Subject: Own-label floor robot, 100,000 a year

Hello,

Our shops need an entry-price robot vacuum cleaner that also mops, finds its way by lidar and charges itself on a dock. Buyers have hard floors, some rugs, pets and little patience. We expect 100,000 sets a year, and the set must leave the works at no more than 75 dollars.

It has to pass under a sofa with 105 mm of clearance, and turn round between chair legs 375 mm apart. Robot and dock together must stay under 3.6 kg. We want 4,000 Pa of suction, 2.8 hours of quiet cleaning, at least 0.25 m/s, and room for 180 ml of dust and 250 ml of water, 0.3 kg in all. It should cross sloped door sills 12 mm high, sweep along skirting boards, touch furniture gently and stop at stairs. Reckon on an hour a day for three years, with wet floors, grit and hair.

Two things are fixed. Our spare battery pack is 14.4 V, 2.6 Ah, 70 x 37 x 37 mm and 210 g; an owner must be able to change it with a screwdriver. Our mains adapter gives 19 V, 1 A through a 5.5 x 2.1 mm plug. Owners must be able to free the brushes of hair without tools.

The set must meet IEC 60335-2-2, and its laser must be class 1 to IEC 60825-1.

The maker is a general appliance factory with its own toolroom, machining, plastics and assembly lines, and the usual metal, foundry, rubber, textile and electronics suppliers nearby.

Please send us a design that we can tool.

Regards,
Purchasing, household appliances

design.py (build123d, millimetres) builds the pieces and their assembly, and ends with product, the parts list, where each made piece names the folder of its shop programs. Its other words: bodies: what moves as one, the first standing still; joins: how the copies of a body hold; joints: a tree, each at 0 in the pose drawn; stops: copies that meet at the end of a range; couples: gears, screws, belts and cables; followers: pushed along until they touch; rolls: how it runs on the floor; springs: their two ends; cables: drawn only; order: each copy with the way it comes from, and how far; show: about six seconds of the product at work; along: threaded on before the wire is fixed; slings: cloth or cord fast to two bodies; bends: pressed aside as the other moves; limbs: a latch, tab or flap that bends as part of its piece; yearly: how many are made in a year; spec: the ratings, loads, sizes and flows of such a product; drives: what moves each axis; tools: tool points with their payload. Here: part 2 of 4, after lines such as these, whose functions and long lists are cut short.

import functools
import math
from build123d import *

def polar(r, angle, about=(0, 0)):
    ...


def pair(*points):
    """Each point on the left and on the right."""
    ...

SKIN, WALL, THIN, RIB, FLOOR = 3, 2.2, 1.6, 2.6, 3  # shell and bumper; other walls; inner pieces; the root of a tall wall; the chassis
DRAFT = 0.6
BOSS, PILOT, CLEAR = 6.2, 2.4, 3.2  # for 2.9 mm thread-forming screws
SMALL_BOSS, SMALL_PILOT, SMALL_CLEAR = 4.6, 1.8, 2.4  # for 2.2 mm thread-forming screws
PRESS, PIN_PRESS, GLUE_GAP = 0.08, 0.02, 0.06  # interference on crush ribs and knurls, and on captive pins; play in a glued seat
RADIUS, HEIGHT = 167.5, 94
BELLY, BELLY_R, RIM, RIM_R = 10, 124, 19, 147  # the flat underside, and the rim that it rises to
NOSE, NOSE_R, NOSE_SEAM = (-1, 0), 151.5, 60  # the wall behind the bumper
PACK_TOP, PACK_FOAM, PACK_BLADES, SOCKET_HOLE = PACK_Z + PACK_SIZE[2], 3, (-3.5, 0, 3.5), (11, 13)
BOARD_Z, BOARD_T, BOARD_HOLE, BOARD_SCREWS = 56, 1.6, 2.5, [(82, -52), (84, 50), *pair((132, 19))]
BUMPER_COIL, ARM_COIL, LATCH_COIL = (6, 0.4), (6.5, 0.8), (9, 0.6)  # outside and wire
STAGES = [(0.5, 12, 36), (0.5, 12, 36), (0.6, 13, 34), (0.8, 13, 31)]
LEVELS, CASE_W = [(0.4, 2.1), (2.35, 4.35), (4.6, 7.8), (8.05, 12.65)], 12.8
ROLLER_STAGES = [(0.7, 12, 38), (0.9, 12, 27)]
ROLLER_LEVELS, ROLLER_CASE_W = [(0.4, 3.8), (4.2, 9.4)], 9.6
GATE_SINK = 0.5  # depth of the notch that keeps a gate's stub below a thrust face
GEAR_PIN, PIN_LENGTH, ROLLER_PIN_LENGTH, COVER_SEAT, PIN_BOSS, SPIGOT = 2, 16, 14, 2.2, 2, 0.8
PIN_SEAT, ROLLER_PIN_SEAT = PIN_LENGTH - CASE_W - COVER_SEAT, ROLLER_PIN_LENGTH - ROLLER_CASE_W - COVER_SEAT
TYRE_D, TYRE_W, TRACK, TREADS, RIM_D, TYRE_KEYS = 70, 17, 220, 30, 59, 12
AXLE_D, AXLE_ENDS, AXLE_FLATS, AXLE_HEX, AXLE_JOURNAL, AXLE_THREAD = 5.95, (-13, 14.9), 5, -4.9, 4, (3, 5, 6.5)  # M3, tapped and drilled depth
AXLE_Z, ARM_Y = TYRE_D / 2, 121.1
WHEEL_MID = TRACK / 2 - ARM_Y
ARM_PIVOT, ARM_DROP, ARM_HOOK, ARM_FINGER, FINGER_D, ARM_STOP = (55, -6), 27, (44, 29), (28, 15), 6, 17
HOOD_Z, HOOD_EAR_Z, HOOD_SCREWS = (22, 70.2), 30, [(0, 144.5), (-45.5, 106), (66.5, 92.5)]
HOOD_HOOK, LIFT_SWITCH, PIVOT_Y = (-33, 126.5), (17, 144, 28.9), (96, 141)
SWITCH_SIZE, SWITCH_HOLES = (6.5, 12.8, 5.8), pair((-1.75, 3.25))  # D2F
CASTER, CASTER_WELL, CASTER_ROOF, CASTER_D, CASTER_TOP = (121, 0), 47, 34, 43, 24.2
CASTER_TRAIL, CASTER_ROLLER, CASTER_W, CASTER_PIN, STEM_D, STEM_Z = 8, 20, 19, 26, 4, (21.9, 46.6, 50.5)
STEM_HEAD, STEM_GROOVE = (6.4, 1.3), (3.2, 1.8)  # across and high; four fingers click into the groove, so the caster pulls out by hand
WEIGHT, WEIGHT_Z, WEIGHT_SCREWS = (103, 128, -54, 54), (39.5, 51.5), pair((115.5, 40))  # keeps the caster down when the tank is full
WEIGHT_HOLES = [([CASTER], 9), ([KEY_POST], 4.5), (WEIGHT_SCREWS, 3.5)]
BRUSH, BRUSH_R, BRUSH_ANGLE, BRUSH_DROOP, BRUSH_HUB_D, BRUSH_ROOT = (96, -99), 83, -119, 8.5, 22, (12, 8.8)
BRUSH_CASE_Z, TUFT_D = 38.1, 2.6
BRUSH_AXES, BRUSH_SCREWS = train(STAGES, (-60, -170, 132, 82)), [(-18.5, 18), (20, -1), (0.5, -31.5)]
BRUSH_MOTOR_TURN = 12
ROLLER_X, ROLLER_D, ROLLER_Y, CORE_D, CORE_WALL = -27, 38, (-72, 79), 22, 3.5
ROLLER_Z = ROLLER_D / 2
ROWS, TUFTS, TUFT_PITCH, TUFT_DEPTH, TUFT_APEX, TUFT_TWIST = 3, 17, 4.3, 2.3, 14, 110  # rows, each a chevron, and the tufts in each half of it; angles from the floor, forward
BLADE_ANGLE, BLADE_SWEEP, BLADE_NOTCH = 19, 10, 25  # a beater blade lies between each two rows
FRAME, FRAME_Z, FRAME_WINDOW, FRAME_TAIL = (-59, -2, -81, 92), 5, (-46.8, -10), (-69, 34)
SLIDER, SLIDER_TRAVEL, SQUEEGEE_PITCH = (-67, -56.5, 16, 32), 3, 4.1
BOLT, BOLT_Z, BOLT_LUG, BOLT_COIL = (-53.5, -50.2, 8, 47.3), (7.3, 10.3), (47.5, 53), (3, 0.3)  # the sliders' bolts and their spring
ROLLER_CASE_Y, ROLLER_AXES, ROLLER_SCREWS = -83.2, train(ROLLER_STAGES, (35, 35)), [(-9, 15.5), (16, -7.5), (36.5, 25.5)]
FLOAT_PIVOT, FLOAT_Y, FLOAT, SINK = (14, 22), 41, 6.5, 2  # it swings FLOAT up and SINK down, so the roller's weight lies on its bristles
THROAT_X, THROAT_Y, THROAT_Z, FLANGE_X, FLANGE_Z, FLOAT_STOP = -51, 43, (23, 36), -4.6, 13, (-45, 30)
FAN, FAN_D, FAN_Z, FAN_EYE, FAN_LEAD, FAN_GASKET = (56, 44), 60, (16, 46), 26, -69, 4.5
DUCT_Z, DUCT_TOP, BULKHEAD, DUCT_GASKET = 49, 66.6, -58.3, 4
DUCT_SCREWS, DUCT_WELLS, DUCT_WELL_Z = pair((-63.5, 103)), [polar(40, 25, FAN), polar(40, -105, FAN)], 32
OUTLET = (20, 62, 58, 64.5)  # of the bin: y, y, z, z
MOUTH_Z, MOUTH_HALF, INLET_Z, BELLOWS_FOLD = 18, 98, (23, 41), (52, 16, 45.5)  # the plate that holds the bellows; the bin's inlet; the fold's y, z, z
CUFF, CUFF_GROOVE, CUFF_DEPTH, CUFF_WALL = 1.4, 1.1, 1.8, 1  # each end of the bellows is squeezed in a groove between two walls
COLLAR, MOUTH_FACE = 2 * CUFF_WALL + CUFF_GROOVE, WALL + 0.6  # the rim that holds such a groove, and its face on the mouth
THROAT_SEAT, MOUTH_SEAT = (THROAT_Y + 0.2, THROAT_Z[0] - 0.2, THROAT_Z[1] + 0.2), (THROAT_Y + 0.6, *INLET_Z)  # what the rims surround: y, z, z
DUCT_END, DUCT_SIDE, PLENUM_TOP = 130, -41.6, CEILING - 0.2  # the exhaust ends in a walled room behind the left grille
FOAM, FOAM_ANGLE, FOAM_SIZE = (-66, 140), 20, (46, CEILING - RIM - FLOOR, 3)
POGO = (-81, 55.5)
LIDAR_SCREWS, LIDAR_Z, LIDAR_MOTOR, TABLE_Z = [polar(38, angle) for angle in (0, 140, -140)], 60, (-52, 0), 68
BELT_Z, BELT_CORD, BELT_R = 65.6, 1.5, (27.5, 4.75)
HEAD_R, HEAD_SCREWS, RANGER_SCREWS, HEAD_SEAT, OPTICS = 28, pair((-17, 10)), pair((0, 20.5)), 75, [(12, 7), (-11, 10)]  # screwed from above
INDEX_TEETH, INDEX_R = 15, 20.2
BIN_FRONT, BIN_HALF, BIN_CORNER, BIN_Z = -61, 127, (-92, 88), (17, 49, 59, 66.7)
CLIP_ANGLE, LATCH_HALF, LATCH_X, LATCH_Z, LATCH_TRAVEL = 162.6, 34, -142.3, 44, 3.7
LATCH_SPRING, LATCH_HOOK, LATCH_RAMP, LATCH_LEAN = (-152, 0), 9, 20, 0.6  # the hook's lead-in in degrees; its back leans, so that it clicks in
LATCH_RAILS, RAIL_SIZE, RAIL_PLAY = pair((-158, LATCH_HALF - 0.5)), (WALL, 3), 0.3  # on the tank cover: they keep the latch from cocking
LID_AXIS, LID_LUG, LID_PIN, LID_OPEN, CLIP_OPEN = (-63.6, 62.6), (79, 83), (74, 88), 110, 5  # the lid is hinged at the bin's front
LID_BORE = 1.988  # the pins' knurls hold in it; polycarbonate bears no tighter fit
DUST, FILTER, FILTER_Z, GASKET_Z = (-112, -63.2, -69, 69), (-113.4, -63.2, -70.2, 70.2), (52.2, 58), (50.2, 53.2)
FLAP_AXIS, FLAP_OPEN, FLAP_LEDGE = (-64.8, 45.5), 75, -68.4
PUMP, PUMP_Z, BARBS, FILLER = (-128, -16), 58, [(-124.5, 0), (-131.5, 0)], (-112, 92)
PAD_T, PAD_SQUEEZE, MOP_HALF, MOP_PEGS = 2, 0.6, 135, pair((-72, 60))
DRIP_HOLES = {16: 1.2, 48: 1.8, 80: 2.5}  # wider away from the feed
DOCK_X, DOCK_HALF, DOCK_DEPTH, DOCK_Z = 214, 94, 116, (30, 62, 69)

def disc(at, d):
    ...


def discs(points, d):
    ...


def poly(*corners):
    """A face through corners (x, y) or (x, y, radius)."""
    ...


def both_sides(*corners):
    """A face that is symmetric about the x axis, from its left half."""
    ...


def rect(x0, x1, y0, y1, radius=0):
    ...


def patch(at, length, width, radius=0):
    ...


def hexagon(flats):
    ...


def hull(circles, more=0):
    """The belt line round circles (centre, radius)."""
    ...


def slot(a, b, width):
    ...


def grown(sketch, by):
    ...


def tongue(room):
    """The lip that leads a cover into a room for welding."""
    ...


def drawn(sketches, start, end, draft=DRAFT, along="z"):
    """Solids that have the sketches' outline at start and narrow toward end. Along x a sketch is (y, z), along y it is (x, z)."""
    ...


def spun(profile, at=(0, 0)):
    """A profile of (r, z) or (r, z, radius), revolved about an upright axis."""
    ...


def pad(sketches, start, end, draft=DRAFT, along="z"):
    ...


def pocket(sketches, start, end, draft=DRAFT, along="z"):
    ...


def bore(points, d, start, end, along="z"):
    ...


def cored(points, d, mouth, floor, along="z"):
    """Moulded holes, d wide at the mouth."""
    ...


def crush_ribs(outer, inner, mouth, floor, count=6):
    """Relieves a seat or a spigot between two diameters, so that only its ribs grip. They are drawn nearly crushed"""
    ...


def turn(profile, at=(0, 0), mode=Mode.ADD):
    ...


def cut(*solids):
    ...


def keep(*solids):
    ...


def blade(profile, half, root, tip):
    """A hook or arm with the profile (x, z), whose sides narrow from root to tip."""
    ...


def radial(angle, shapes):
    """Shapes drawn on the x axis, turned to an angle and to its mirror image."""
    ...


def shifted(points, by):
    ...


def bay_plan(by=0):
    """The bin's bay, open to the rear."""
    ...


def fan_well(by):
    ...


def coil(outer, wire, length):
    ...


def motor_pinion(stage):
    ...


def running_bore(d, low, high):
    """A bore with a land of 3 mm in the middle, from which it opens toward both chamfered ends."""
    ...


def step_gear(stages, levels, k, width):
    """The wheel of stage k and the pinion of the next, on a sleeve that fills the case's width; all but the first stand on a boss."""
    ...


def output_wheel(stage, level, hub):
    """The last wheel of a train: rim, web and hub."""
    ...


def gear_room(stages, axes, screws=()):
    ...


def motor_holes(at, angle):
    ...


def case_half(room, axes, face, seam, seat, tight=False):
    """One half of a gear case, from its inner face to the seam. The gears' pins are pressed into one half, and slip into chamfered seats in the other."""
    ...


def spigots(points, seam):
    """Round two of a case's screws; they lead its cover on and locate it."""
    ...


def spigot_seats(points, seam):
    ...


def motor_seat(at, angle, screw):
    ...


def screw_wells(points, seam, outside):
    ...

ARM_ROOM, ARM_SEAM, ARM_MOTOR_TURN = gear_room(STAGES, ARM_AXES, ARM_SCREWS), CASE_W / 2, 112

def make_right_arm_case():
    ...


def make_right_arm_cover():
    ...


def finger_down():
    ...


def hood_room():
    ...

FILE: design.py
def make_left_hood():
    (low, high), (x, y, z), (length, width) = HOOD_Z, LIFT_SWITCH, SWITCH_SIZE[1:]
    px, pz, eye, eye_z = ARM_PIVOT[0], AXLE_Z + ARM_PIVOT[1], (HOOD_HOOK[0] - 3, HOOD_HOOK[1]), AXLE_Z + ARM_HOOK[1]
    ears = [disc(at, 7) + root for at, root in zip(HOOD_SCREWS, (rect(-3.5, 3.5, 139, 144.5), rect(-45.5, -40, 102.5, 109.5), rect(63.5, 66.5, 92.5, 98.5)))]
    with BuildPart() as part:
        pad(rect(-41.4, 67.4, 97.1, 140.2, 3), low, high)
        cut(hood_room())
        pocket(rect(28, 62.5, 90, 101), high, 26.5)  # room for the motor
        pocket(rect(42, 60, 130, 145), high, NOSE_SEAM - 3)  # and for the shell and the switch's lead
        pocket([rect(px - 3.8, px + 5, 130, 138.5), rect(61, 65.8, 98.8, 126)], high, low + WALL)  # free the tops of thrust pad and tie
        pad(rect(px - 2.9, px + 3.5, 98.5, 139) + rect(px, 66.5, 98.5, 124.5), low, low + WALL, 0)  # ties both lugs to the front wall
        pocket(rect(59, 75, 125, 145), high, low)
        pocket(rect(16.5, 33.5, 130, 145), high, AXLE_Z + finger_down()[1] - FINGER_D / 2)  # the lower stop
        pocket(patch((-40, eye[1]), 6, 8), high, eye_z + 1)
        pad(rect(px - 2.7, px + 3.5, 97.2, 99.6), 26, pz + 2.8)  # the pivot's inner lug, and both thrust pads
        pad([rect(px - 2.6, px + 3.2, 98.5, 102), rect(px - 2.6, px + 3.2, 135.8, 139)], pz + 2.8, low + 2, 0)
        pad(ears, HOOD_EAR_Z, HOOD_EAR_Z + WALL, 0)
        pad(rect(x - 8.3, x + 8.3, 139, y + 4.7), low, z + 1.5)
        pocket(patch((x, y), length + 0.5, width + 0.5) - [patch((x, y), length + 2, 1.4), patch((x - 4, y), 1.4, width + 2), patch((x + 4, y), 1.4, width + 2)], z + 2,
               z - SWITCH_SIZE[0] / 2)
        pocket(patch((x, y), length - PRESS, width - PRESS), z + 2, z - SWITCH_SIZE[0] / 2, 0)  # six ribs grip the lift switch
        pad(disc(eye, 6) + rect(-40, eye[0], eye[1] - 3, eye[1] + 3), eye_z - 1, eye_z + 1, 0)  # the spring's eye
        bore([eye], 2.6, eye_z - 1, eye_z + 1)
        bore(HOOD_SCREWS, CLEAR, HOOD_EAR_Z, HOOD_EAR_Z + WALL)
        bore([(px, pz)], 3 - PIN_PRESS, 95, 142, "y")
    return part.part


def mirrored(piece):
    with BuildPart() as part:
        add(mirror(piece, about=Plane.XZ, mode=Mode.PRIVATE))
    return part.part


def make_left_arm_case():
    return mirrored(make_right_arm_case())


def make_left_arm_cover():
    return mirrored(make_right_arm_cover())


def make_right_hood():
    return mirrored(make_left_hood())


def make_arm_spring():
    return coil(*ARM_COIL, ARM_HOOK[0] - 3.5 - HOOD_HOOK[0])  # between its eyes; hooked into them it is 5.3 longer


def make_wheel_gear():
    (low, high), foot, r = LEVELS[3], LEVELS[2][0] - 0.15, (AXLE_D - PRESS) / 2
    with BuildPart() as part:
        output_wheel(STAGES[3], LEVELS[3], 10)
        pad(disc((0, 0), 10), low, foot)
        turn([(0, foot), (r + 0.4, foot), (r, foot + 0.4), (r, high), (0, high)], mode=Mode.SUBTRACT)  # pressed onto the axle's knurl
    return part.part


def make_wheel_axle():
    (low, high), r, journal, neck, (thread, tapped, drilled) = AXLE_ENDS, AXLE_D / 2, AXLE_JOURNAL / 2, LEVELS[3][1], AXLE_THREAD
    with BuildPart() as part:
        turn([(0, AXLE_HEX), (r, AXLE_HEX), (r, neck - 1.7), (journal, neck), (journal, high - 0.3), (journal - 0.3, high), (0, high)])
        pad(hexagon(AXLE_FLATS), AXLE_HEX, low, 0)
        bore([(0, 0)], thread, low, low + tapped)
        bore([(0, 0)], 2.5, low, low + drilled)
    return part.part


def rim_form(inset):
    half, r = TYRE_W / 2, RIM_D / 2 - inset
    return [(r - 0.15, WHEEL_MID - half), (r, WHEEL_MID), (r - 0.15, WHEEL_MID + half)]


def tyre_keys():
    """Ribs on the rim that end inside the tyre: they hold it against the drive's torque and against side scrub."""
    ribs = [Rot(Z=360 * k / TYRE_KEYS) * rect(RIM_D / 2 - 1, RIM_D / 2 + 1, -1.5, 1.5) for k in range(TYRE_KEYS)]
    return drawn(ribs, WHEEL_MID, WHEEL_MID + 6) + drawn(ribs, WHEEL_MID, WHEEL_MID - 6)


def make_wheel_hub():
    outer, inner, web = WHEEL_MID + TYRE_W / 2, WHEEL_MID - TYRE_W / 2, (WHEEL_MID - 0.9, WHEEL_MID + 0.9)
    r = RIM_D / 2 - 1.8
    with BuildPart() as part:
        turn([(0, -15), (5.4, -15), (5.5, web[0]), (r, web[0]), (r + 0.15, inner), *rim_form(0), (r + 0.15, outer), (r, web[1]), (8.9, web[1]), (8.7, outer),
              (7.5, outer), (7.3, web[1]), (5.5, web[1]), (5.4, AXLE_HEX), (0, AXLE_HEX)])
        add(tyre_keys())
        pad([Rot(Z=60 * k) * rect(5, r + 0.5, -0.65, 0.65) for k in range(6)], web[0], -15)
        pad([Rot(Z=60 * k) * rect(8.2, r + 0.5, -0.65, 0.65) for k in range(6)], web[1], outer - 1)
        pocket(hexagon(AXLE_FLATS + 0.16), AXLE_HEX, AXLE_ENDS[0], 0.5)
        bore([(0, 0)], CLEAR, -15, -12)
    return part.part


def make_tyre():
    step, r = 360 / TREADS, TYRE_D / 2
    tread = poly(*[polar(radius, -90 + step * (k + share)) for k in range(TREADS) for radius, share in ((r - 1.3, -0.37), (r, -0.27), (r, 0.27), (r - 1.3, 0.37))])
    with BuildPart() as part:
        pad(tread, WHEEL_MID, WHEEL_MID + TYRE_W / 2)
        pad(tread, WHEEL_MID, WHEEL_MID - TYRE_W / 2)
        turn([(0, WHEEL_MID - TYRE_W / 2), *rim_form(0), (0, WHEEL_MID + TYRE_W / 2)], mode=Mode.SUBTRACT)
        cut(tyre_keys())
    return part.part


# Caster, about its stem

def caster_dome(t):
    r = CASTER_D / 2 - t
    return spun([(0, 5 + t), (r - 0.2, 5 + t, 13 - t), (r, CASTER_TOP + t), (0, CASTER_TOP + t)])


def make_caster_body():
    """It swivels on the stem; the roller's axle clicks up between two ears on each side."""
    roof, half, (x, z), end = STEM_Z[0] + 0.1, CASTER_W / 2 + 0.7, (-CASTER_TRAIL, CASTER_ROLLER / 2), CASTER_PIN / 2 + 0.3
    ears = [rect(x - 2, x + 2, side * (half - 1), side * (half + 2)) for side in (1, -1)]
    with BuildPart() as part:
        add(caster_dome(0))
        cut(caster_dome(1.8).cut(*drawn(rect(-30, 6.6, -half - 1.8, half + 1.8, 3), 5, roof + 4), *drawn(patch((x, 0), 9, 2 * end + 6), 5, z + 3.5)))
        pad(disc((0, 0), 8.4), roof + 1, CASTER_ROOF - 0.1)
        pocket(rect(-30, 4.6, -half, half, 1.5), 4, roof)
        pocket(patch((x, 0), 6.2, 2 * end) - ears, 4, z + 2)
        pocket(disc((x, z), 2) + poly((x - 0.8, z), (x - 0.8, z - 1.2), (x - 1.3, 4), (x + 1.3, 4), (x + 0.8, z - 1.2), (x + 0.8, z)), -end, end, 0, "y")
        running_bore(STEM_D + 0.15, roof, CASTER_ROOF - 0.1)
    return part.part


def make_caster_roller():
    r, half = CASTER_ROLLER / 2, CASTER_W / 2
    with BuildPart() as part:
        with BuildSketch(Plane.XZ):
            with BuildLine():
                ThreePointArc((r - 1.4, -half), (r, 0), (r - 1.4, half))
                Polyline((r - 1.4, half), (r - 2.8, half), (r - 3, 1), (2.7, 1), (2.55, half + 0.3), (0, half + 0.3), (0, -half - 0.3), (2.55, -half - 0.3), (2.7, -1),
                         (r - 3, -1), (r - 2.8, -half), (r - 1.4, -half))
            make_face()
        revolve(axis=Axis.Z)
        running_bore(2.1, -half - 0.3, half + 0.3)
        pocket(rect(0, 3, -0.8, 0.8), half + 1, half + 0.3 - GATE_SINK)
    return part.part


def make_caster_stem():
    head, groove, top = STEM_Z
    r, rim, foot = STEM_D / 2, STEM_HEAD[0] / 2, head - STEM_HEAD[1]
    with BuildPart() as part:
        turn([(0, foot), (rim, foot, 0.3), (rim, head), (r, head), (r, top - 1.2), (r - 0.6, top), (0, top)])
        pocket(disc((0, 0), STEM_D + 1) - disc((0, 0), STEM_GROOVE[0]), groove, groove + STEM_GROOVE[1], 0)
    return part.part


def make_counterweight():
    with BuildPart() as part:
        pad(rect(*WEIGHT), *WEIGHT_Z, 0)
        for points, d in WEIGHT_HOLES:
            bore(points, d, *WEIGHT_Z)
    return part.part


# Side brush

BRUSH_ROOM = gear_room(STAGES, BRUSH_AXES)


def brush_ears():
    return [slot(at, (0.6 * at[0] - 2, 0.6 * at[1] - 2), 6.6) - hull(BRUSH_ROOM, 0.6) for at in BRUSH_SCREWS]


def make_brush_case():
    with BuildPart() as part:
        case_half(BRUSH_ROOM, BRUSH_AXES, 0, ARM_SEAM, PIN_SEAT)
        pad(brush_ears(), ARM_SEAM, ARM_SEAM - WALL)
        pad(disc((0, 0), 4), -1, 4)  # the brush gear's upper journal
        spigots(BRUSH_SCREWS, ARM_SEAM)
        motor_seat(BRUSH_AXES[0], BRUSH_MOTOR_TURN, 2)
        bore(BRUSH_SCREWS, SMALL_CLEAR, 0, ARM_SEAM + SPIGOT)
    return part.part


def make_brush_cover():
    with BuildPart() as part:
        case_half(BRUSH_ROOM, BRUSH_AXES, CASE_W, ARM_SEAM, COVER_SEAT, tight=True)
        pad(brush_ears(), ARM_SEAM, ARM_SEAM + WALL)
        pad(disc((0, 0), 15), CASE_W + 1, BRUSH_CASE_Z - RIM + 0.4)
        cored([(0, 0)], 11.25, CASE_W - 1, BRUSH_CASE_Z - RIM + 0.4)
        bore(BRUSH_SCREWS, SMALL_CLEAR, ARM_SEAM, CASE_W)
        spigot_seats(BRUSH_SCREWS, ARM_SEAM)
    return part.part


def make_brush_gear():
    low, high = LEVELS[3]
    neck, head, tip = (BRUSH_CASE_Z - z for z in (17, 13.5, 8))
    with BuildPart() as part:
        output_wheel(STAGES[3], LEVELS[3], 12.6)
        pad(disc((0, 0), 6.6), low, 0.2)
        pad(disc((0, 0), 11.05), high, neck)
        pad(Rot(Z=45) * patch((0, 0), 6.7, 6.7, 1), neck, head, 0)
        pad(Rot(Z=45) * patch((0, 0), 8, 8, 1.5), head, tip)  # the square that the brush clicks onto
        cored([(0, 0)], 4.15, 0, tip)
    return part.part


def brush_arm(k):
    """The place of an arm: x runs out along it from its root."""
    return Rot(Z=BRUSH_ANGLE + 120 * k) * Pos(BRUSH_ROOT[0], 0, BRUSH_ROOT[1]) * Rot(Y=BRUSH_DROOP)


def barb_windows():
    return [Rot(Z=45 + 90 * k) * drawn(rect(2.7, 4.2, -2.5, 2.5), 4, floor)[0] for k, floor in enumerate((13.5, 7.3) * 2)]


def make_side_brush_hub():
    """Moulded over the three tufts. Two braced walls take the torque, and two fingers click over the square and let go at a pull."""
    r, floor = BRUSH_HUB_D / 2, 7.2
    finger = poly((4.1, floor - 1), (5.4, floor - 1), (5.25, 16.5), (4.2, 16.5), (3.5, 14.4), (3.5, 14.1), (4.1, 13.5))
    arm = drawn(patch((0, 0), 5.6, 4.6, 1.2), -2.2, 14, 0, "x")[0]
    with BuildPart() as part:
        turn([(0, 4.6), (r - 1, 4.6), (r, 6), (r, floor), (r - 0.1, 11.6), (r - 1.7, 11.6), (r - 1.8, floor), (2.5, floor), (2.4, 7.9), (0, 7.9)])
        add([Rot(Z=angle) * blade(finger, 2.4, floor - 1, 17) for angle in (45, 225)])
        add([Rot(Z=angle) * wall for angle in (135, 315) for wall in drawn(rect(4.05, 5.9, -2.9, 2.9), floor - 1, 13.4) + drawn(rect(5, r - 1, -0.8, 0.8), floor - 1, 11.2)])
        add([brush_arm(k) * arm & drawn(disc((0, 0), 2 * r + 26), 0, 12, 0)[0] for k in range(3)])
        cut(barb_windows(), [brush_arm(k) * drawn(disc((0, 0), TUFT_D), -0.9, 15, 0, "x")[0] for k in range(3)])
    return part.part


# Main roller

ROLLER_ROOM, ROLLER_SEAM = gear_room(ROLLER_STAGES, ROLLER_AXES, ROLLER_SCREWS), ROLLER_CASE_W / 2
ROLLER_MOTOR_TURN, CORE_HALF = 125, (ROLLER_Y[1] - ROLLER_Y[0]) / 2 - THIN
TUNNEL = (ROLLER_Y[0] - 0.6, 85, ROLLER_D / 2 + 0.8)  # its ends and inner radius


def make_roller_pinion():
    return motor_pinion(ROLLER_STAGES[0])


def make_roller_step_gear():
    return step_gear(ROLLER_STAGES, ROLLER_LEVELS, 0, ROLLER_CASE_W)


def make_roller_gear():
    low, high = ROLLER_LEVELS[1]
    end = ROLLER_CASE_Y - ROLLER_Y[0]
    with BuildPart() as part:
        output_wheel(ROLLER_STAGES[1], ROLLER_LEVELS[1], 8)
        pad(disc((0, 0), 7), low, 0.2)
        pad(disc((0, 0), 6), 0.2, end + 0.4)
        pad(hexagon(5), end + 0.4, end - 5)  # drives the roller
        cored([(0, 0)], 4.15, high, 4.5)
        cored([(0, 0)], 2.6, 5, end - 5)
    return part.part


def make_roller_case():
    end = ROLLER_CASE_Y - TUNNEL[0] + 0.2
    with BuildPart() as part:
        case_half(ROLLER_ROOM, ROLLER_AXES, 0, ROLLER_SEAM, ROLLER_PIN_SEAT, tight=True)
        pad(discs(ROLLER_SCREWS, 6.2), -1, ROLLER_SEAM)
        spigots(ROLLER_SCREWS, ROLLER_SEAM)
        pad(disc((0, 0), 12.2), -1, end)
        turn([(0, end), (4.8, end), (4.5 - PRESS / 2, end + 0.4), (4.5 - PRESS / 2, end + 8), (3.2, end + 8), (3.2, 0), (0, 0)], mode=Mode.SUBTRACT)  # seat of the 6 x 9 x 8 bush
        motor_seat(ROLLER_AXES[0], ROLLER_MOTOR_TURN, 3)
        crush_ribs(9.5, 7, end, end + 8)
        cored(ROLLER_SCREWS[:2], SMALL_CLEAR + 0.1, ROLLER_SEAM + SPIGOT, -THIN)
        cored(ROLLER_SCREWS[2:], SMALL_PILOT, ROLLER_SEAM, -0.5)
    return part.part


def make_roller_cover():
    with BuildPart() as part:
        case_half(ROLLER_ROOM, ROLLER_AXES, ROLLER_CASE_W, ROLLER_SEAM, COVER_SEAT)
        screw_wells(ROLLER_SCREWS, ROLLER_SEAM, ROLLER_CASE_W + THIN)
        spigot_seats(ROLLER_SCREWS, ROLLER_SEAM)
        pocket(disc((0, 0), 8.4), ROLLER_CASE_W, ROLLER_CASE_W + 0.5)  # clears the gear's gate
    return part.part


def tunnel_form(t):
    """The room round the roller, grown by t."""
    right, left, r = TUNNEL
    foot = FRAME_Z + WALL - (not t)
    section = hull([((ROLLER_X, ROLLER_Z), r + t), ((ROLLER_X - r - t + 0.8, -6), 1.1), ((ROLLER_X + r + t - 0.8, -6), 1.1)])
    with BuildPart() as form:
        pad(section, right - t - 1, left + t + 1, 0, "y")
        keep(drawn(rect(-60, 0, right - t, left + t), foot, 50))
    return form.part


def roller_screws():
    return shifted(ROLLER_SCREWS[:2], (ROLLER_X, ROLLER_Z))


def cap_key():
    return drawn(patch((ROLLER_X, TUNNEL[1] + 1), 12.5, 6), FRAME_Z, ROLLER_Z + 6.1)


def make_roller_housing():
    right, left, r = TUNNEL
    (px, pz), (low, high), shelf = FLOAT_PIVOT, THROAT_Z, FLANGE_Z + WALL
    arm = hull([(FLOAT_PIVOT, 3), ((-4, pz), 3)]) + poly((-12, shelf - 1), (FLANGE_X, shelf - 1), (FLANGE_X, pz), (px, pz + 2), (-12, pz + 11))
    stop = pz + (DUCT_Z - pz - (px - FLOAT_STOP[0] + 1.5) * math.sin(math.radians(FLOAT))) / math.cos(math.radians(FLOAT))
    with BuildPart() as part:
        pad(opening(*THROAT_SEAT, COLLAR + 0.4), ROLLER_X - 4, THROAT_X, DRAFT, "x")
        pocket(rect(THROAT_X + CUFF_DEPTH + THIN, ROLLER_X, -60, 60), high + 5, high + THIN + 0.2)  # its roof passes under the lidar motor
        add(tunnel_form(THIN))
        pad(poly((-8, FLANGE_Z), (FLANGE_X, FLANGE_Z), (FLANGE_X, shelf), (-8, shelf + 0.05)), right - 1, left + 1, 0, "y")  # the frame's hooks catch on it
        pad([rect(BOLT[0] - 0.3, ROLLER_X - r, side * BOLT_LUG[0], side * BOLT_LUG[1]) for side in (1, -1)], FRAME_Z + WALL, sum(BOLT_Z) / 2 - 0.1, 0)  # and its bolts on these
        pad(patch(FLOAT_STOP, 3, 3), high + 1, stop)  # meets the duct at the top of the float
        for side in (1, -1):
            add([Pos(0, side * (FLOAT_Y + 1.5)) * blade(arm, 1.4, pz, tip) for tip in (shelf - 2, pz + 12)])
            pad(disc(FLOAT_PIVOT, 5), side * (FLOAT_Y + 1), side * (FLOAT_Y - 4.2), 0, "y")
        pad(discs(roller_screws(), SMALL_BOSS + 0.4), right - 1, ROLLER_CASE_Y + THIN, 1, "y")
        cut(tunnel_form(0), cap_key(), drawn(rect(-THROAT_Y, THROAT_Y, low, high, 1.5), THROAT_X - 1, ROLLER_X, DRAFT, "x"))
        cut(cuff_groove(THROAT_SEAT, THROAT_X, 1, "x"))
        bore([(ROLLER_X, ROLLER_Z)], 12.3, right - 3, right + 1, "y")
        cored(roller_screws(), SMALL_PILOT, ROLLER_CASE_Y + THIN, right - 2, "y")
    return part.part


def opening(half, low, high, by=0):
    """A section of the way from the roller to the bin, grown all round."""
    return rect(-half - by, half + by, low - by, high + by, 1.5 + by)


def cuff_groove(seat, face, way, along="z"):
    """The groove round an opening that squeezes a cuff of the bellows; way: from the face to its floor."""
    outside, inside = opening(*seat, CUFF_WALL + CUFF_GROOVE), opening(*seat, CUFF_WALL)
    return drawn(outside - inside, face, face + way * CUFF_DEPTH, DRAFT, along)


def make_roller_bellows():
    """One fold of silicone joins the floating throat to the fixed mouth, with a cuff in a groove of each. x runs across, y upward, z forward from the mouth's back."""
    centre = CUFF_WALL + CUFF_GROOVE / 2
    throat, mouth = lambda by: opening(*THROAT_SEAT, centre + by), lambda by: opening(*MOUTH_SEAT, centre + by)
    half, low, high = BELLOWS_FOLD
    fold, start, end = lambda by: opening(half - 5, low + 5, high - 5, 5 + by), MOUTH_FACE, THROAT_X - BULKHEAD
    middle, reach = (start + end) / 2, CUFF_DEPTH - 0.2

    def skin(side, *between):
        """From one cuff's tapered tip to the other's."""
        tip, full = side * (CUFF / 2 - 0.3), side * CUFF / 2
        stations = [(start - reach, mouth(tip)), (start - reach + 0.4, mouth(full)), *between, (end + reach - 0.4, throat(full)), (end + reach, throat(tip))]
        return Solid.make_loft([Pos(Z=z) * section.outer_wire() for z, section in stations], ruled=True)

    with BuildPart() as part:
        add(skin(1, (start, mouth(CUFF / 2)), (middle - 0.35, fold(0)), (middle + 0.35, fold(0)), (end, throat(CUFF / 2))))
        cut(skin(-1, (start + 0.4, mouth(-CUFF / 2)), (middle, fold(-0.7)), (end - 0.4, throat(-CUFF / 2))))
    return part.part


def frame_hooks():
    """The place of each hook, with x toward the flange that it catches."""
    return [Pos(FLANGE_X + 0.25, side * 60) * Rot(Z=180) for side in (1, -1)]


def frame_windows():
    """Under the barbs of the hooks."""
    return [place * drawn(rect(-0.1, 2.4, -4.2, 4.2), FRAME_Z - 2, FLANGE_Z + WALL + 0.1)[0] for place in frame_hooks()]


def bolt_channel():
    return rect(BOLT[0] - 1.4, BOLT[1] + 1.4, -43, 43)


def make_roller_frame():
    (x0, x1, y0, y1), (tail, half), (back, front, inner, outer), edge = FRAME, FRAME_TAIL, SLIDER, FRAME_WINDOW[0]
    low, top, catch = FRAME_Z, FRAME_Z + WALL, FLANGE_Z + WALL + 0.1
    hook = poly((0.85, top - 1), (-1.5, top - 1), (-1.2, catch + 2.2), (-0.2, catch + 2.2), (0.85, catch + 0.5))
    ways = lambda ahead, by: [rect(back - 0.2, ahead, side * (inner - SLIDER_TRAVEL - by), side * (outer + by)) for side in (1, -1)]
    with BuildPart() as part:
        pad(rect(x0, x1, y0, y1, 1.5), top, low, 25)
        pad(rect(tail, front, -half, half, 1.5), top, low, 0)
        pocket(poly((tail - 1, low), (edge - 1, low), (x0, low + 0.7), (tail - 1, low + 0.7)), y0, y1, 0, "y")  # the rear is bevelled
        pad(rect(x0, x1, y0, y1, 1.5) - rect(x0 + 1.2, x1 - 1.2, y0 + 1.2, y1 - 1.2) - rect(tail, front, -half, half), top, top + 1.5, 0)
        pad([rect(-46, -35.5, y - 3, y + 3, 0.5) for y in (y0 + 5, y1 - 6.5)], low, low - 0.3, 0)  # skids
        pad(bolt_channel() - rect(BOLT[0] - 0.2, BOLT[1] + 0.2, -50, 50) - ways(BOLT[0], 0.3), top, BOLT_Z[1] + 0.2)
        pad(patch((ROLLER_X, TUNNEL[1] - 1.5), 8, WALL), top, ROLLER_Z - 6.1)  # under the end cap
        pad(patch((ROLLER_X, TUNNEL[1] + 3.3), 10, WALL), top, ROLLER_Z + 3)  # behind it
        pad(patch((ROLLER_X - 11, TUNNEL[0] - THIN - 0.9), 10, 1.4), top, top + 3)  # locates it at the driven end
        add([place * blade(hook, 4, top - 1, catch + 3) for place in frame_hooks()])
        cut(frame_windows(), drawn([rect(*FRAME_WINDOW, *ROLLER_Y), *ways(front + 0.2, 0)], low, top, 0))
        pocket(poly((edge, low + 0.5), (edge, top), (edge + low + 0.5 - top, top)), *ROLLER_Y, 0, "y")  # the squeegee's seat
    return part.part


def make_left_slider():
    """A thumb pad in the frame's window, and the bolt that it draws back; the bolt's ramp lets the frame click in."""
    (back, front, inner, outer), (low, high), tip = SLIDER, BOLT_Z, BOLT[3]
    middle = (low + high) / 2
    with BuildPart() as part:
        pad(rect(*SLIDER, 0.8), FRAME_Z, FRAME_Z + WALL, 0)
        pad(patch(((back + front) / 2, inner + 5), 7.5, 2.6, 1), FRAME_Z, FRAME_Z - 1.2, 10)
        pad(rect(front - 2.2, front, inner + 1, outer - 1), FRAME_Z + 1, middle, 0)
        pad(rect(front - 2.2, BOLT[0], inner + 1, outer - 1), low, middle, 0)
        pad(rect(*BOLT), low, high, 0)
        pad(poly((tip - 1, middle), (tip + 2, middle), (tip + 2, middle + 0.6), (tip + 0.1, high + 1), (tip - 1, high + 1)), *BOLT[:2], 0, "x")
        pad(disc((sum(BOLT[:2]) / 2, middle), 2.3), BOLT[2], BOLT[2] - 2, 5, "y")
    return part.part


def make_right_slider():
    return mirrored(make_left_slider())


def make_slider_spring():
    return coil(*BOLT_COIL, 2 * BOLT[2])


def make_slider_cover():
    with BuildPart() as part:
        pad(bolt_channel(), 0, 1.2, 0)
        pad([rect(BOLT[0] - 1.4, BOLT[0] - 0.2, side * (SLIDER[2] - SLIDER_TRAVEL), side * SLIDER[3]) for side in (1, -1)], 0, -1.4, 0)  # locate it, and keep the sliders' arms down
    return part.part


def make_squeegee():
    """A ribbed lip that scoops behind the roller; x runs along it, y down its slope from the frame's edge, and z = 0 is its upper face."""
    half = (ROLLER_Y[1] - ROLLER_Y[0]) / 2 - 0.3
    count = int(half / SQUEEGEE_PITCH)
    with BuildPart() as part:
        pad(rect(-half, half, -1.4, 7), 0, 0.9, 0)
        pad([rect(k * SQUEEGEE_PITCH - 0.4, k * SQUEEGEE_PITCH + 0.4, 1, 6.4) for k in range(-count, count + 1)], 0.9, 1.4, 0)
    return part.part


def tuft_seats():
    """The place of each tuft on the core, with z outward from the floor of its hole."""
    stations = [TUFT_PITCH * (k + 0.5) for k in range(-TUFTS, TUFTS)]
    return [Pos(Z=z) * Rot(Z=TUFT_APEX - 90 + 360 * row / ROWS - TUFT_TWIST * abs(z) / CORE_HALF) * Pos(CORE_D / 2 - TUFT_DEPTH, 0) * Rot(Y=90)
            for row in range(ROWS) for z in stations]


def make_roller_core():
    hole = spun([(0, -0.3 * TUFT_D), (TUFT_D / 2, 0), (TUFT_D / 2, TUFT_DEPTH + 1), (0, TUFT_DEPTH + 1)])
    with BuildPart() as part:
        pad(disc((0, 0), CORE_D) - disc((0, 0), CORE_D - 2 * CORE_WALL), -CORE_HALF, CORE_HALF, 0)
        cut([seat * hole for seat in tuft_seats()])
    return part.part


def make_beater_blade():
    """Moulded onto the core, whose axis is y; it stands up along z, and its apex points to +x."""
    def chevron(t):
        ends, apex = -BLADE_SWEEP / 2, BLADE_SWEEP / 2
        return poly(*[(x + way * t / 2, way * y) for way in (1, -1) for x, y in ((ends, -CORE_HALF), (apex, 0), (ends, CORE_HALF))])

    barrel = lambda d: drawn(disc((0, 0), d), -CORE_HALF - 1, CORE_HALF + 1, 0, "y")[0]
    with BuildPart() as part:
        pad(chevron(1.9), CORE_D / 4, ROLLER_D / 2, 1.2)
        keep(barrel(ROLLER_D - 0.4))
        pocket([patch(at, 30, 3) for at in pair((0, BLADE_NOTCH))], ROLLER_D / 2, 0, 1)
        add(drawn(chevron(4.5), CORE_D / 4, ROLLER_D / 2, 0)[0] & barrel(CORE_D + 2.4))  # its foot
        cut(barrel(CORE_D))
    return part.part


def make_roller_plug():
    """Closes either end of the core: a hexagon for the drive, and a seat for the idle end's pin. z = 0 is its outer face."""
    r = CORE_D / 2 - CORE_WALL - GLUE_GAP / 2
    with BuildPart() as part:
        turn([(0, 0), (CORE_D / 2, 0), (CORE_D / 2, THIN), (r, THIN), (r - 0.06, 6.5), (r - 0.4, 7), (6.2, 7), (6, THIN), (4.4, THIN), (4.3, 7), (3, 7), (2.9, 13.5), (0, 13.5)])
        pocket(hexagon(5.15), 0, 5.5)
        bore([(0, 0)], 3 - PRESS, 5, 12)
    return part.part


def make_roller_cap():
    """Holds the idle end's bearing; z = 0 faces the roller."""
    with BuildPart() as part:
        pad(patch((0, 0), 12, 12, 2), 0, 7.7)
        pocket(disc((0, 0), 5.6), 0, 6.1)
        bore([(0, 0)], 7 - PRESS, 0, 3.6)  # seat of the 683 bearing
    return part.part


def make_pivot_cap():
    with BuildPart() as part:
        pad(rect(-3.2, 11.5, -3, 3, 2), 0, WALL, 0)
        bore([(0, 0)], CLEAR, 0, WALL)
    return part.part


# Air way

def air_channels():
    """The way from the bin to the fan's eye, and the way from the fan's outlet to the left grille."""
    wall = BULKHEAD + WALL
    suction = poly((wall, OUTLET[0] - 1), (-40, OUTLET[0] - 1), (-8, 33), (FAN[0] - 4, 33), (FAN[0], 57.8), (-20, 57.8), (-45, OUTLET[1] + 1),
                   (wall, OUTLET[1] + 1)) + disc(FAN, FAN_EYE + 2)
    exhaust = poly((29, 60), (29, 79.5), (12, 79.5), (2, 94.4), (-43.6, 94.4, 2), (-43.6, DUCT_END + 2), (wall, DUCT_END + 2),
                   (wall, OUTLET[1] + 3.2), (-44.8, OUTLET[1] + 3.2), (-19.8, 60))
    return suction, exhaust


def duct_plan():
    suction, exhaust = air_channels()
    return (grown(suction, WALL) + grown(exhaust, WALL)) - rect(-70, -30, DUCT_END, 140)

def make_air_duct():
    suction, exhaust = air_channels()
    floor, back, (y, z) = DUCT_Z + THIN, BULKHEAD + WALL, POGO
    ears = [slot(at, (BULKHEAD + 4, math.copysign(96, at[1])), 7.6) for at in DUCT_SCREWS]
    with BuildPart() as part:
        pad(duct_plan() + fan_well(RIB - 0.4) + rect(BULKHEAD, -46, -96, 20) + ears + [slot(FAN, at, 12) for at in DUCT_WELLS], DUCT_Z, floor)
        pad(duct_plan() + rect(BULKHEAD, BULKHEAD + WALL, y - 8, 20), DUCT_Z, DUCT_TOP)
        pocket([suction, exhaust], DUCT_TOP, floor)
        pad([patch((back + WALL / 2, side * 63), WALL, 20) + patch((back + 2.6, side * 63), 5, WALL) for side in (1, -1)], DUCT_Z, MOUTH_Z + 6)  # back the mouth
        pad(discs(DUCT_WELLS, 9.6), DUCT_Z, DUCT_WELL_Z)
        pad(disc(BOARD_SCREWS[1], BOSS), floor, BOARD_Z)
        pad(patch((BULKHEAD + 3, y), 6, 15), floor, z + 4)
        pocket(discs(DUCT_WELLS, 6.6), floor, DUCT_WELL_Z + WALL)
        pocket(rect(*OUTLET, 1), BULKHEAD - 1, BULKHEAD + 3, 0, "x")
        pocket(patch(POGO, 12.2, 4.2), BULKHEAD - 1, BULKHEAD + 7, DRAFT, "x")
        pocket([disc(FAN, FAN_EYE), rect(7, 28, 61, 78.5, 2)], DUCT_Z, floor, 0)
        bore(DUCT_SCREWS + DUCT_WELLS, CLEAR, DUCT_WELL_Z, floor)
        cored(BOARD_SCREWS[1:2], SMALL_PILOT, BOARD_Z, DUCT_Z + 1.2)
    return part.part


def make_duct_cover():
    with BuildPart() as part:
        pad(duct_plan(), DUCT_TOP, DUCT_TOP + THIN, 0)
        pad(rect(BULKHEAD, DUCT_SIDE, DUCT_END - THIN, DUCT_END), DUCT_TOP + THIN, PLENUM_TOP, 0)  # closes the gap under the deck
        pad([tongue(channel) & rect(-70, 90, 0, 126) for channel in air_channels()], DUCT_TOP, DUCT_TOP - 1.5, 3)
    return part.part


def make_duct_mouth():
    """Closes the bin's bay, and holds the bellows before the inlet. x runs across, y upward, z forward from its back."""
    foot = MOUTH_HALF - 4
    with BuildPart() as part:
        pad(rect(-MOUTH_HALF, MOUTH_HALF, BELLY + FLOOR, DUCT_Z, 1.5) - rect(-foot, foot, 0, MOUTH_Z, 1) - opening(*MOUTH_SEAT), 0, WALL, 0)
        pad(opening(*MOUTH_SEAT, COLLAR) - opening(*MOUTH_SEAT), WALL, MOUTH_FACE)
        cut(cuff_groove(MOUTH_SEAT, MOUTH_FACE, -1))
        pad(discs([(side * 63, DUCT_Z - 5) for side in (1, -1)], 3), 0, BIN_FRONT - BULKHEAD, 5)  # the bin's stops
    return part.part


def make_fan_mount():
    r = FAN_D / 2
    with BuildPart() as part:
        turn([(r - 7, BELLY + FLOOR), (r + 1.4, BELLY + FLOOR), (r + 1.4, FAN_Z[0] + 4), (r, FAN_Z[0] + 4), (r, FAN_Z[0]), (r - 7, FAN_Z[0])])
    return part.part


def die_cut(outline, t):
    with BuildPart() as part:
        pad(outline, 0, t, 0)
    return part.part


def make_fan_gasket():
    return die_cut(disc((0, 0), FAN_EYE + 16) - disc((0, 0), FAN_EYE + 1), FAN_GASKET)


def make_duct_gasket():
    y0, y1, z0, z1 = OUTLET
    return die_cut(rect(y0 - 8, y1 + 8, z0 - 4.5, z1 + 3.5, 2) - rect(y0, y1, z0, z1, 1), DUCT_GASKET)


def make_mouth_gasket():
    return die_cut(rect(-THROAT_Y - 8, THROAT_Y + 8, MOUTH_Z - 0.5, DUCT_Z - 1, 3) - opening(*MOUTH_SEAT, 1.5), DUCT_GASKET)


def make_exhaust_foam():
    return die_cut(patch((0, 0), *FOAM_SIZE[:2], 1), FOAM_SIZE[2])


def make_pack_foam():
    return die_cut(patch((0, 0), 20, 20, 2), PACK_FOAM)


# Lidar, about its axis

def make_lidar_base():
    low, top, seat = LIDAR_Z, LIDAR_Z + THIN, LIDAR_Z + THIN - 5
    teeth = [Rot(Z=360 * k / INDEX_TEETH) * patch((INDEX_R, 0), 1.2, 4.2 if k else 2.1) for k in range(INDEX_TEETH)]
    with BuildPart() as part:
        pad(hull([((0, 0), HEAD_R + 1), (LIDAR_MOTOR, 14)]) + [slot((0, 0), at, 9) for at in LIDAR_SCREWS], low, top, 0)
        pad(disc((0, 0), 30), low, seat - 3.3)
        pad(teeth, top, top + 3.8)
        turn([(0, top), (13.3, top), (13 - PRESS / 2, top - 0.4), (13 - PRESS / 2, seat), (11.8, seat), (11.7, seat - 1.7), (6.25 + GLUE_GAP / 2, seat - 1.7),
              (6.25 + GLUE_GAP / 2, 50), (0, 50)], mode=Mode.SUBTRACT)  # seats of the 6803 bearing and the slip ring
        crush_ribs(26.5, 24, top, seat, 8)
        pocket([*discs(LIDAR_SCREWS, CLEAR), disc(LIDAR_MOTOR, 6.4), *discs(motor_holes(LIDAR_MOTOR, 90), 2.2)], low, top, 0)
    return part.part


def belt_groove(r):
    """The profile of a pulley's rim, from below, for a belt whose middle runs at r."""
    bottom = r - BELT_CORD / 2
    return [(bottom + 1.2, BELT_Z - 2.2), (bottom + 1.25, BELT_Z - 1.3), (bottom, BELT_Z - 0.5), (bottom, BELT_Z + 0.5), (bottom + 1.25, BELT_Z + 1.3)]


def make_lidar_turntable():
    ring, top = LIDAR_Z + THIN, TABLE_Z + THIN
    with BuildPart() as part:
        turn([(2.75 + GLUE_GAP / 2, ring - 5), (8.2, ring - 5), (8.5 + PRESS / 2, ring - 4.6), (8.5 + PRESS / 2, ring), (9.6, ring), (9.7, TABLE_Z), (25.2, TABLE_Z),
              (25.3, BELT_Z - 2.2),
              *belt_groove(BELT_R[0]), (HEAD_R - 0.1, top), (7, top), (6.8, ring - 3.2), (2.75 + GLUE_GAP / 2, ring - 3.2)])
        crush_ribs(19, 16.5, ring - 5, ring)
        pad(discs(HEAD_SCREWS + RANGER_SCREWS, SMALL_BOSS + 0.2), top, HEAD_SEAT)
        cored(HEAD_SCREWS + RANGER_SCREWS, SMALL_PILOT, HEAD_SEAT, top - 0.4)
        bore([(INDEX_R, 0)], SMALL_CLEAR, TABLE_Z, top)  # for the light fork's lead
    return part.part


def optics_notches():
    return drawn([rect(10, 35, y - d / 2 - 1, y + d / 2 + 1) for y, d in OPTICS], TABLE_Z, HEIGHT - 6)


def make_lidar_hood():
    low, top = TABLE_Z + THIN, HEIGHT - 3.6
    with BuildPart() as part:
        turn([(0, top), (HEAD_R - 0.25, top, 1.5), (HEAD_R, low), (HEAD_R - 1.4, low), (HEAD_R - 1.65, top - 1.4), (0, top - 1.4)])
        screw_wells(HEAD_SCREWS, HEAD_SEAT, top)
        cut(optics_notches())
    return part.part


def make_lidar_pulley():
    rim = belt_groove(BELT_R[1])
    with BuildPart() as part:
        turn([(1.3, rim[0][1]), *rim, (rim[0][0], BELT_Z + 2.2), (1 - PRESS / 2, BELT_Z + 2.2), (1 - PRESS / 2, rim[0][1] + 0.3)])
    return part.part


# Bin, tank and mop

def bin_plan(inset=0):
    return bay_plan(-0.5 - inset) & disc((0, 0), 2 * (RADIUS - 0.5 - inset))


def clip_channels(depth, half=12):
    """The channels for the lid's clips; they take the mop plate's hooks too."""
    return radial(CLIP_ANGLE, rect(depth, 175, -half, half))


def latch_notch(front, by=0):
    return rect(-175, front + by, -LATCH_HALF - by, LATCH_HALF + by)


def flap_seats():
    return [rect(FLAP_AXIS[0] - 5, BIN_FRONT - 1, side * 46.4, side * 49) for side in (1, -1)]


def make_bin_tub():
    low, top = BIN_Z[:2]
    floor, back = low + WALL, disc((0, 0), 2 * (RADIUS - 0.5 - WALL))
    water = bin_plan(WALL) - rect(DUST[0] - THIN, 0, DUST[2] - THIN, DUST[3] + THIN) - latch_notch(LATCH_X + 4.3, THIN) - clip_channels(160.2, 14.2) - rect(-175, -155, -45, 45)
    with BuildPart() as part:
        pad(bin_plan(), top, low)
        pocket([water, rect(*DUST, 3), latch_notch(LATCH_X + 4.3) & back], top, floor)
        pocket(clip_channels(162.6), top, floor)
        pocket(clip_channels(164.2, 11.6), low - 1, floor, 0)
        pocket(latch_notch(-155, -0.3), top, LATCH_Z - LATCH_TRAVEL)
        pad((bin_plan(0.4) - bin_plan(2.4)) & latch_notch(-155), low + 1, 6)  # the grip
        pad([*flap_seats(), disc(BARBS[1], 6.4), disc(LATCH_SPRING, 7.4) - disc(LATCH_SPRING, 4.4)], floor - 1, top, DRAFT)
        pocket(disc(LATCH_SPRING, 9), top, floor + 8, 0)
        pad(rect(FLAP_AXIS[0] + 0.36, BIN_FRONT - 1, -45.2, 45.2), floor - 1, INLET_Z[1] + 2)  # the flap's seat
        pad([disc(BARBS[1], 5.4), *discs(MOP_PEGS, 6)], low + 1, 8)
        pocket([patch((FLAP_AXIS[0], side * 47.7), 3.4, 3) for side in (1, -1)], top, FLAP_AXIS[1] - 1.55)
        pocket(opening(THROAT_Y, *INLET_Z), BIN_FRONT + 1, BIN_FRONT - 4.4, DRAFT, "x")
        cored(MOP_PEGS, 3.1, 8, low)
        pocket(disc(BARBS[1], 3), 8, floor + 11)
        pocket(disc(BARBS[1], 3), top, floor + 10)
    return part.part


def flap_stop():
    """The foot of the pegs that the open flap meets."""
    angle = math.radians(FLAP_OPEN)
    return FLAP_AXIS[1] + 0.8 * math.sin(angle) - (2.1 - 0.8 * math.cos(angle)) / math.tan(angle)


def skirt_plan(by=0):
    """The lid's skirt round the filter, which reaches the bin's front."""
    return rect(FILTER[0] - WALL - by, BIN_FRONT + by, FILTER[2] - WALL - by, FILTER[3] + WALL + by)


def make_tank_cover():
    low, top = BIN_Z[1:3]
    floor, (x, z) = low + WALL, LID_AXIS
    outline = bin_plan() - latch_notch(LATCH_X) - clip_channels(164.3)
    dam = slot((FILTER[0] - 4.4, 72), (-145, 78.5), THIN)  # keeps what spills at the filler from the pump
    room = bin_plan(WALL) - latch_notch(LATCH_X, THIN) - clip_channels(162.5, 13.8) - skirt_plan(3) - [patch(at, 12, 15) for at in pair((BIN_FRONT, POGO[0]))] - dam
    lug = hull([(LID_AXIS, 2.4), ((x, top - 2), 2.45)])
    with BuildPart() as part:
        pad(outline, top, low)
        pocket([room, *[slot((-84, side * 109), (-77, side * 114.6), 5) for side in (1, -1)]], top, floor)  # each side drains by a notch
        pocket(skirt_plan(1.4) & rect(-180, 0, FILTER[2] - WALL - 0.5, FILTER[3] + WALL + 0.5), top, GASKET_Z[0])
        pocket([rect(DUST[0], FLAP_LEDGE, *DUST[2:], 3), disc(FILLER, 14)], low, floor, 0)
        add([Pos(0, side * sum(LID_LUG) / 2) * blade(lug, (LID_LUG[1] - LID_LUG[0]) / 2, top - 1, z + 3) for side in (1, -1)])
        pad([patch((PUMP[0], PUMP[1] - 6), 16, 10) - patch((PUMP[0], PUMP[1] - 6), 12, 12)], floor - 1, PUMP_Z + 2)  # cheeks for the pump
        pad(patch((PUMP[0], PUMP[1] - 6), 13, WALL), floor - 1, PUMP_Z - 6)
        pad(tongue(bin_plan(WALL)) - rect(-180, 0, -82, 82), low, low - 1.5, 3)
        pad([patch(at, *RAIL_SIZE) for at in LATCH_RAILS], top, low)
        pad(discs(BARBS, 3.65), floor - 1, floor + 2.8)
        pad(disc(BARBS[0], 5.8), low + 1, BIN_Z[0] + WALL + 1.5)  # the dip tube
        pad([patch((FLAP_AXIS[0], side * 47.7), 2.6, 2.2) for side in (1, -1)], low + 1, FLAP_AXIS[1] + 1.8)  # keep the flap in
        pad([rect(FLAP_LEDGE, FLAP_AXIS[0] - 2.1, y - 3, y + 3) for y in (20, -20)], low, flap_stop())
        pocket(disc(BARBS[0], 3), BIN_Z[0], low)
        cored(BARBS, 1.6, floor + 3, low - 1)
        pocket(patch(POGO, 12.2, 4.2), BIN_FRONT + 1, BIN_FRONT - 7, DRAFT, "x")
        bore([LID_AXIS], 2.2, -LID_PIN[1], LID_PIN[1], "y")
    return part.part


def clip_windows():
    """Over the barbs of the lid's clips."""
    return radial(CLIP_ANGLE, drawn(rect(161.5, 164.7, -4.3, 4.3), BIN_Z[3] + 1, BIN_Z[1] - 0.1))


def clip_panels():
    """The recess in each clip's face, as its slide draws it."""
    prisms = [drawn(patch((y, 47), 8, 22, 0.5), -190, -150, 0, "x")[0] for _, y in pair(polar(166, CLIP_ANGLE))]
    return [prism & beyond for prism, beyond in zip(prisms, radial(CLIP_ANGLE, drawn(rect(165.95, 210, -30, 30), 30, 60, 0)))]


def make_bin_lid():
    """It swings up with the filter in its skirt, and leaves the whole dust chamber open."""
    low, top = BIN_Z[2:]
    under, catch, (x0, x1, y0, y1), (x, z) = top - WALL, BIN_Z[1] - 0.1, FILTER, LID_AXIS
    clip = poly((164.6, under + 1), (166.5, under + 1), (166.6, low), (166.25, 31), (164.95, 31))
    barb = poly((163.5, under + 1), (165.2, under + 1), (165.2, catch - 3.6), (164.85, catch - 3.6), (163.5, catch - 0.6))
    room = bin_plan(WALL) - latch_notch(LATCH_X, THIN) - skirt_plan() - [rect(x - 2.6, 0, side * y1, side * 95) for side in (1, -1)] + clip_channels(160, 8.3)
    ribs = [*pair((x0 + 1.5, 50), (x0 + 1.5, 10), (x1 - 1.5, 10)), (x1 - 1.5, -50)]
    with BuildPart() as part:
        pad(bin_plan() - latch_notch(LATCH_X), low, top)
        pocket(room, low, under)
        pad(skirt_plan(), low, FILTER_Z[0])
        pocket(rect(*FILTER, 1), FILTER_Z[0], under)
        pad([patch(at, 5, 1.4) for at in ribs], under + 1, FILTER_Z[1])  # the filter's stops
        add(radial(CLIP_ANGLE, blade(clip, 7, under + 1, 30) + blade(barb, 4, under + 1, catch - 4)))
        cut(clip_windows(), clip_panels(), drawn(disc(FILLER, 24), under - 0.5, top, 0))
        pocket(rect(*OUTLET), BIN_FRONT + 1, x1 - 0.4, 0, "x")
        for side in (1, -1):
            pocket(rect(x - 3.4, 0, side * (LID_LUG[0] - 0.25), side * (LID_LUG[1] + 0.25)), top, low, -DRAFT)
            pocket(poly((x - 0.4, low), (BIN_FRONT + 1, low), (BIN_FRONT + 1, low + 2.2)), side * (y1 + WALL), side * 95, 0, "y")  # swings clear of the cover
            bore([LID_AXIS], LID_BORE, side * 95, side * LID_PIN[0], "y")
    return part.part


def make_bin_latch():
    half, top = LATCH_HALF - 0.5, LATCH_Z + WALL
    plate = latch_notch(LATCH_X + 3.8, -0.6) & disc((0, 0), 2 * RADIUS - 2)
    skirt = latch_notch(LATCH_X + 4.3, -0.6) & disc((0, 0), 2 * RADIUS - 6)
    back, crest = LATCH_X - 0.2, LATCH_X - LATCH_HOOK
    brim, catch, tip, foot = BIN_Z[3] - 0.2, BIN_Z[3] + 0.3, BIN_Z[3] + 2.3, back - 0.65
    ridge = foot - (tip - brim) / math.tan(math.radians(LATCH_RAMP))
    hook = poly((crest - 0.25, top - 1), (back - 0.4, top - 1), (foot, brim), (ridge, tip), (crest + LATCH_LEAN, tip), (crest, catch))
    with BuildPart() as part:
        pad(plate, LATCH_Z, top, 0)
        pad([skirt - grown(skirt, -THIN), disc(LATCH_SPRING, 7.4) - disc(LATCH_SPRING, 4.4)], LATCH_Z, LATCH_Z - 11)
        pad((rect(-175, back, -half + 0.2, half - 0.2) & disc((0, 0), 2 * RADIUS - 2.4)) - rect(-180, back - WALL, 3.2 - half, half - 3.2), top, brim)
        pocket([grown(patch(at, *RAIL_SIZE), RAIL_PLAY) for at in LATCH_RAILS], brim, top)  # grooves for the rails
        add([Pos(0, y) * blade(hook, 1.4, top - 1, BIN_Z[3] + 4) for y in (-10, 0, 10)])  # the hook
        pad([patch((LATCH_X + 2, side * 22), WALL, 8) for side in (1, -1)], top, BIN_Z[1])  # stop under the tank cover
    return part.part


def make_latch_spring():
    return coil(*LATCH_COIL, LATCH_Z - BIN_Z[0] - WALL)


def make_dust_flap():
    """x runs along its axle, y upward, z rearward."""
    with BuildPart() as part:
        pad(rect(-45.8, 45.8, INLET_Z[0] - 1.5 - FLAP_AXIS[1], 0), -0.4, 0.8, 0)
        pad(disc((0, 0), 3), -48.8, 48.8, 0, "x")
    return part.part


def make_fill_plug():
    """z = 0 is the top of the tank cover's floor."""
    with BuildPart() as part:
        turn([(0.65, 0), (5.2, 0), (5.4, -4), (6.7, -4), (7.6, -2.7), (7.4, -2.2), (7.4, 0), (10, 0), (10, 1.6), (2.5, 1.6), (2, 10), (3, 11), (3, 13),
              (0.65, 13)])  # the bore lets air in
    return part.part


def mop_plan(inset=0):
    half = MOP_HALF - inset
    outline = both_sides((-70.5 - inset, 37), (BIN_FRONT - 1 - inset, 38), (BIN_FRONT - 1 - inset, 97), (-54 - inset, 99), (-54 - inset, half), (-180, half))
    return outline & disc((0, 0), 2 * (RADIUS - 0.5 - inset))


def mop_openings():
    """Beside the hooks, and under their barbs."""
    return (radial(156, drawn(rect(160, 175, -12.6, 12.6), PAD_T - 1, BIN_Z[0] - 2.4))
            + radial(CLIP_ANGLE, drawn(rect(161.7, 164.5, -4.3, 4.3), PAD_T - 1, BIN_Z[0] + WALL + 0.1)))


def make_mop_plate():
    low, floor, top, catch = PAD_T, PAD_T + WALL, BIN_Z[0] - 0.2, BIN_Z[0] + WALL + 0.1
    hook = poly((163.6, floor - 1), (166.4, floor - 1), (166.15, catch + 3), (164.8, catch + 3), (163.6, catch + 0.6))
    trough = patch((BARBS[1][0], 0), 9, 176, 3)
    with BuildPart() as part:
        pad(mop_plan(), top, low)
        pocket(disc((0, 0), 2 * (RADIUS - 0.5 - WALL)) & rect(-180, -40, WALL - MOP_HALF, MOP_HALF - WALL), top, floor)
        pocket([latch_notch(-150, 0.6), *clip_channels(163, 5.2)], top, floor + 1.4)
        add(radial(CLIP_ANGLE, blade(hook, 4, floor - 1, catch + 4)))
        cut(mop_openings())
        pocket([rect(-69.3, BIN_FRONT - 2.4, side * 41, side * 95, 1) for side in (1, -1)], low, low + 0.5)  # two sunk panels before the pad
        pad(grown(trough, 1.4) - trough, floor, floor + 3)  # spreads the water
        pad([slot((BARBS[1][0] + 8, y), (-76, y), 1.8) for y in (-90, -45, -15, 15, 45, 90)] + [slot((-97, -116), (-97, 116), 1.8)],
            floor - 1, top - 0.3)  # ribs keep it flat
        pad(discs(MOP_PEGS, 3.05), 8, 14)
        pad(discs(MOP_PEGS, 4.4), floor, 8)
        pocket([discs(pair((BARBS[1][0], y)), d) for y, d in DRIP_HOLES.items()], low, floor, 0)
    return part.part


def make_mop_pad():
    """Drawn at its free thickness: the floor squeezes it against the plate."""
    outline = both_sides((-70.5, 97, 3), (-54, 99, 6), (-54, 130, 6), (-92, MOP_HALF + 1), (-180, MOP_HALF + 1))
    return die_cut(outline & disc((0, 0), 2 * RADIUS - 3), PAD_T + PAD_SQUEEZE)


# Dock

def dock_tower(by=0):
    return both_sides((-38 - by, 81 + by, 20 + by), (-12, 81 + by))


def dock_form(t):
    """The dock's base, or with t = WALL its room."""
    deck, top, _ = DOCK_Z
    past = bool(t)
    side = poly((1 - DOCK_DEPTH + t - 2 * (not t), -past), (1 - DOCK_DEPTH + t - 2 * (not t), 2.4 - t * 0.85), (-104, 3.9 - t), (-14 + t, 8.5 - t, 30 + t),
                (-13 + t, top - t), (1, top - t), (1, -past))
    with BuildPart() as form:
        pad(side, -DOCK_HALF - 1, DOCK_HALF + 1, 0, "y")
        keep(drawn(both_sides((t - DOCK_DEPTH, DOCK_HALF - t, 12 - t), (-t, DOCK_HALF - t, 4 - t)), -past, top + 1))
        add(spun([(0, -past), (200, -past), (200, deck - t), (0, deck - t)]) & drawn(dock_tower(6.5 - t) + rect(-13, -6, t - 87.5, 87.5 - t), 3, deck + 1, 12)[0]
            - drawn(rect(-9, 9, -99, 99), -2, 40, 0)[0])
        pocket(slot((CASTER[0] - DOCK_X, 0), (-150, 0), CASTER_WELL + 3 + 2 * t), 12, -2)  # the caster stays on the floor
    return form.part


def cord_way():
    return drawn(rect(-6, 1, -DOCK_HALF - 1, DOCK_HALF + 1), -1, 5)
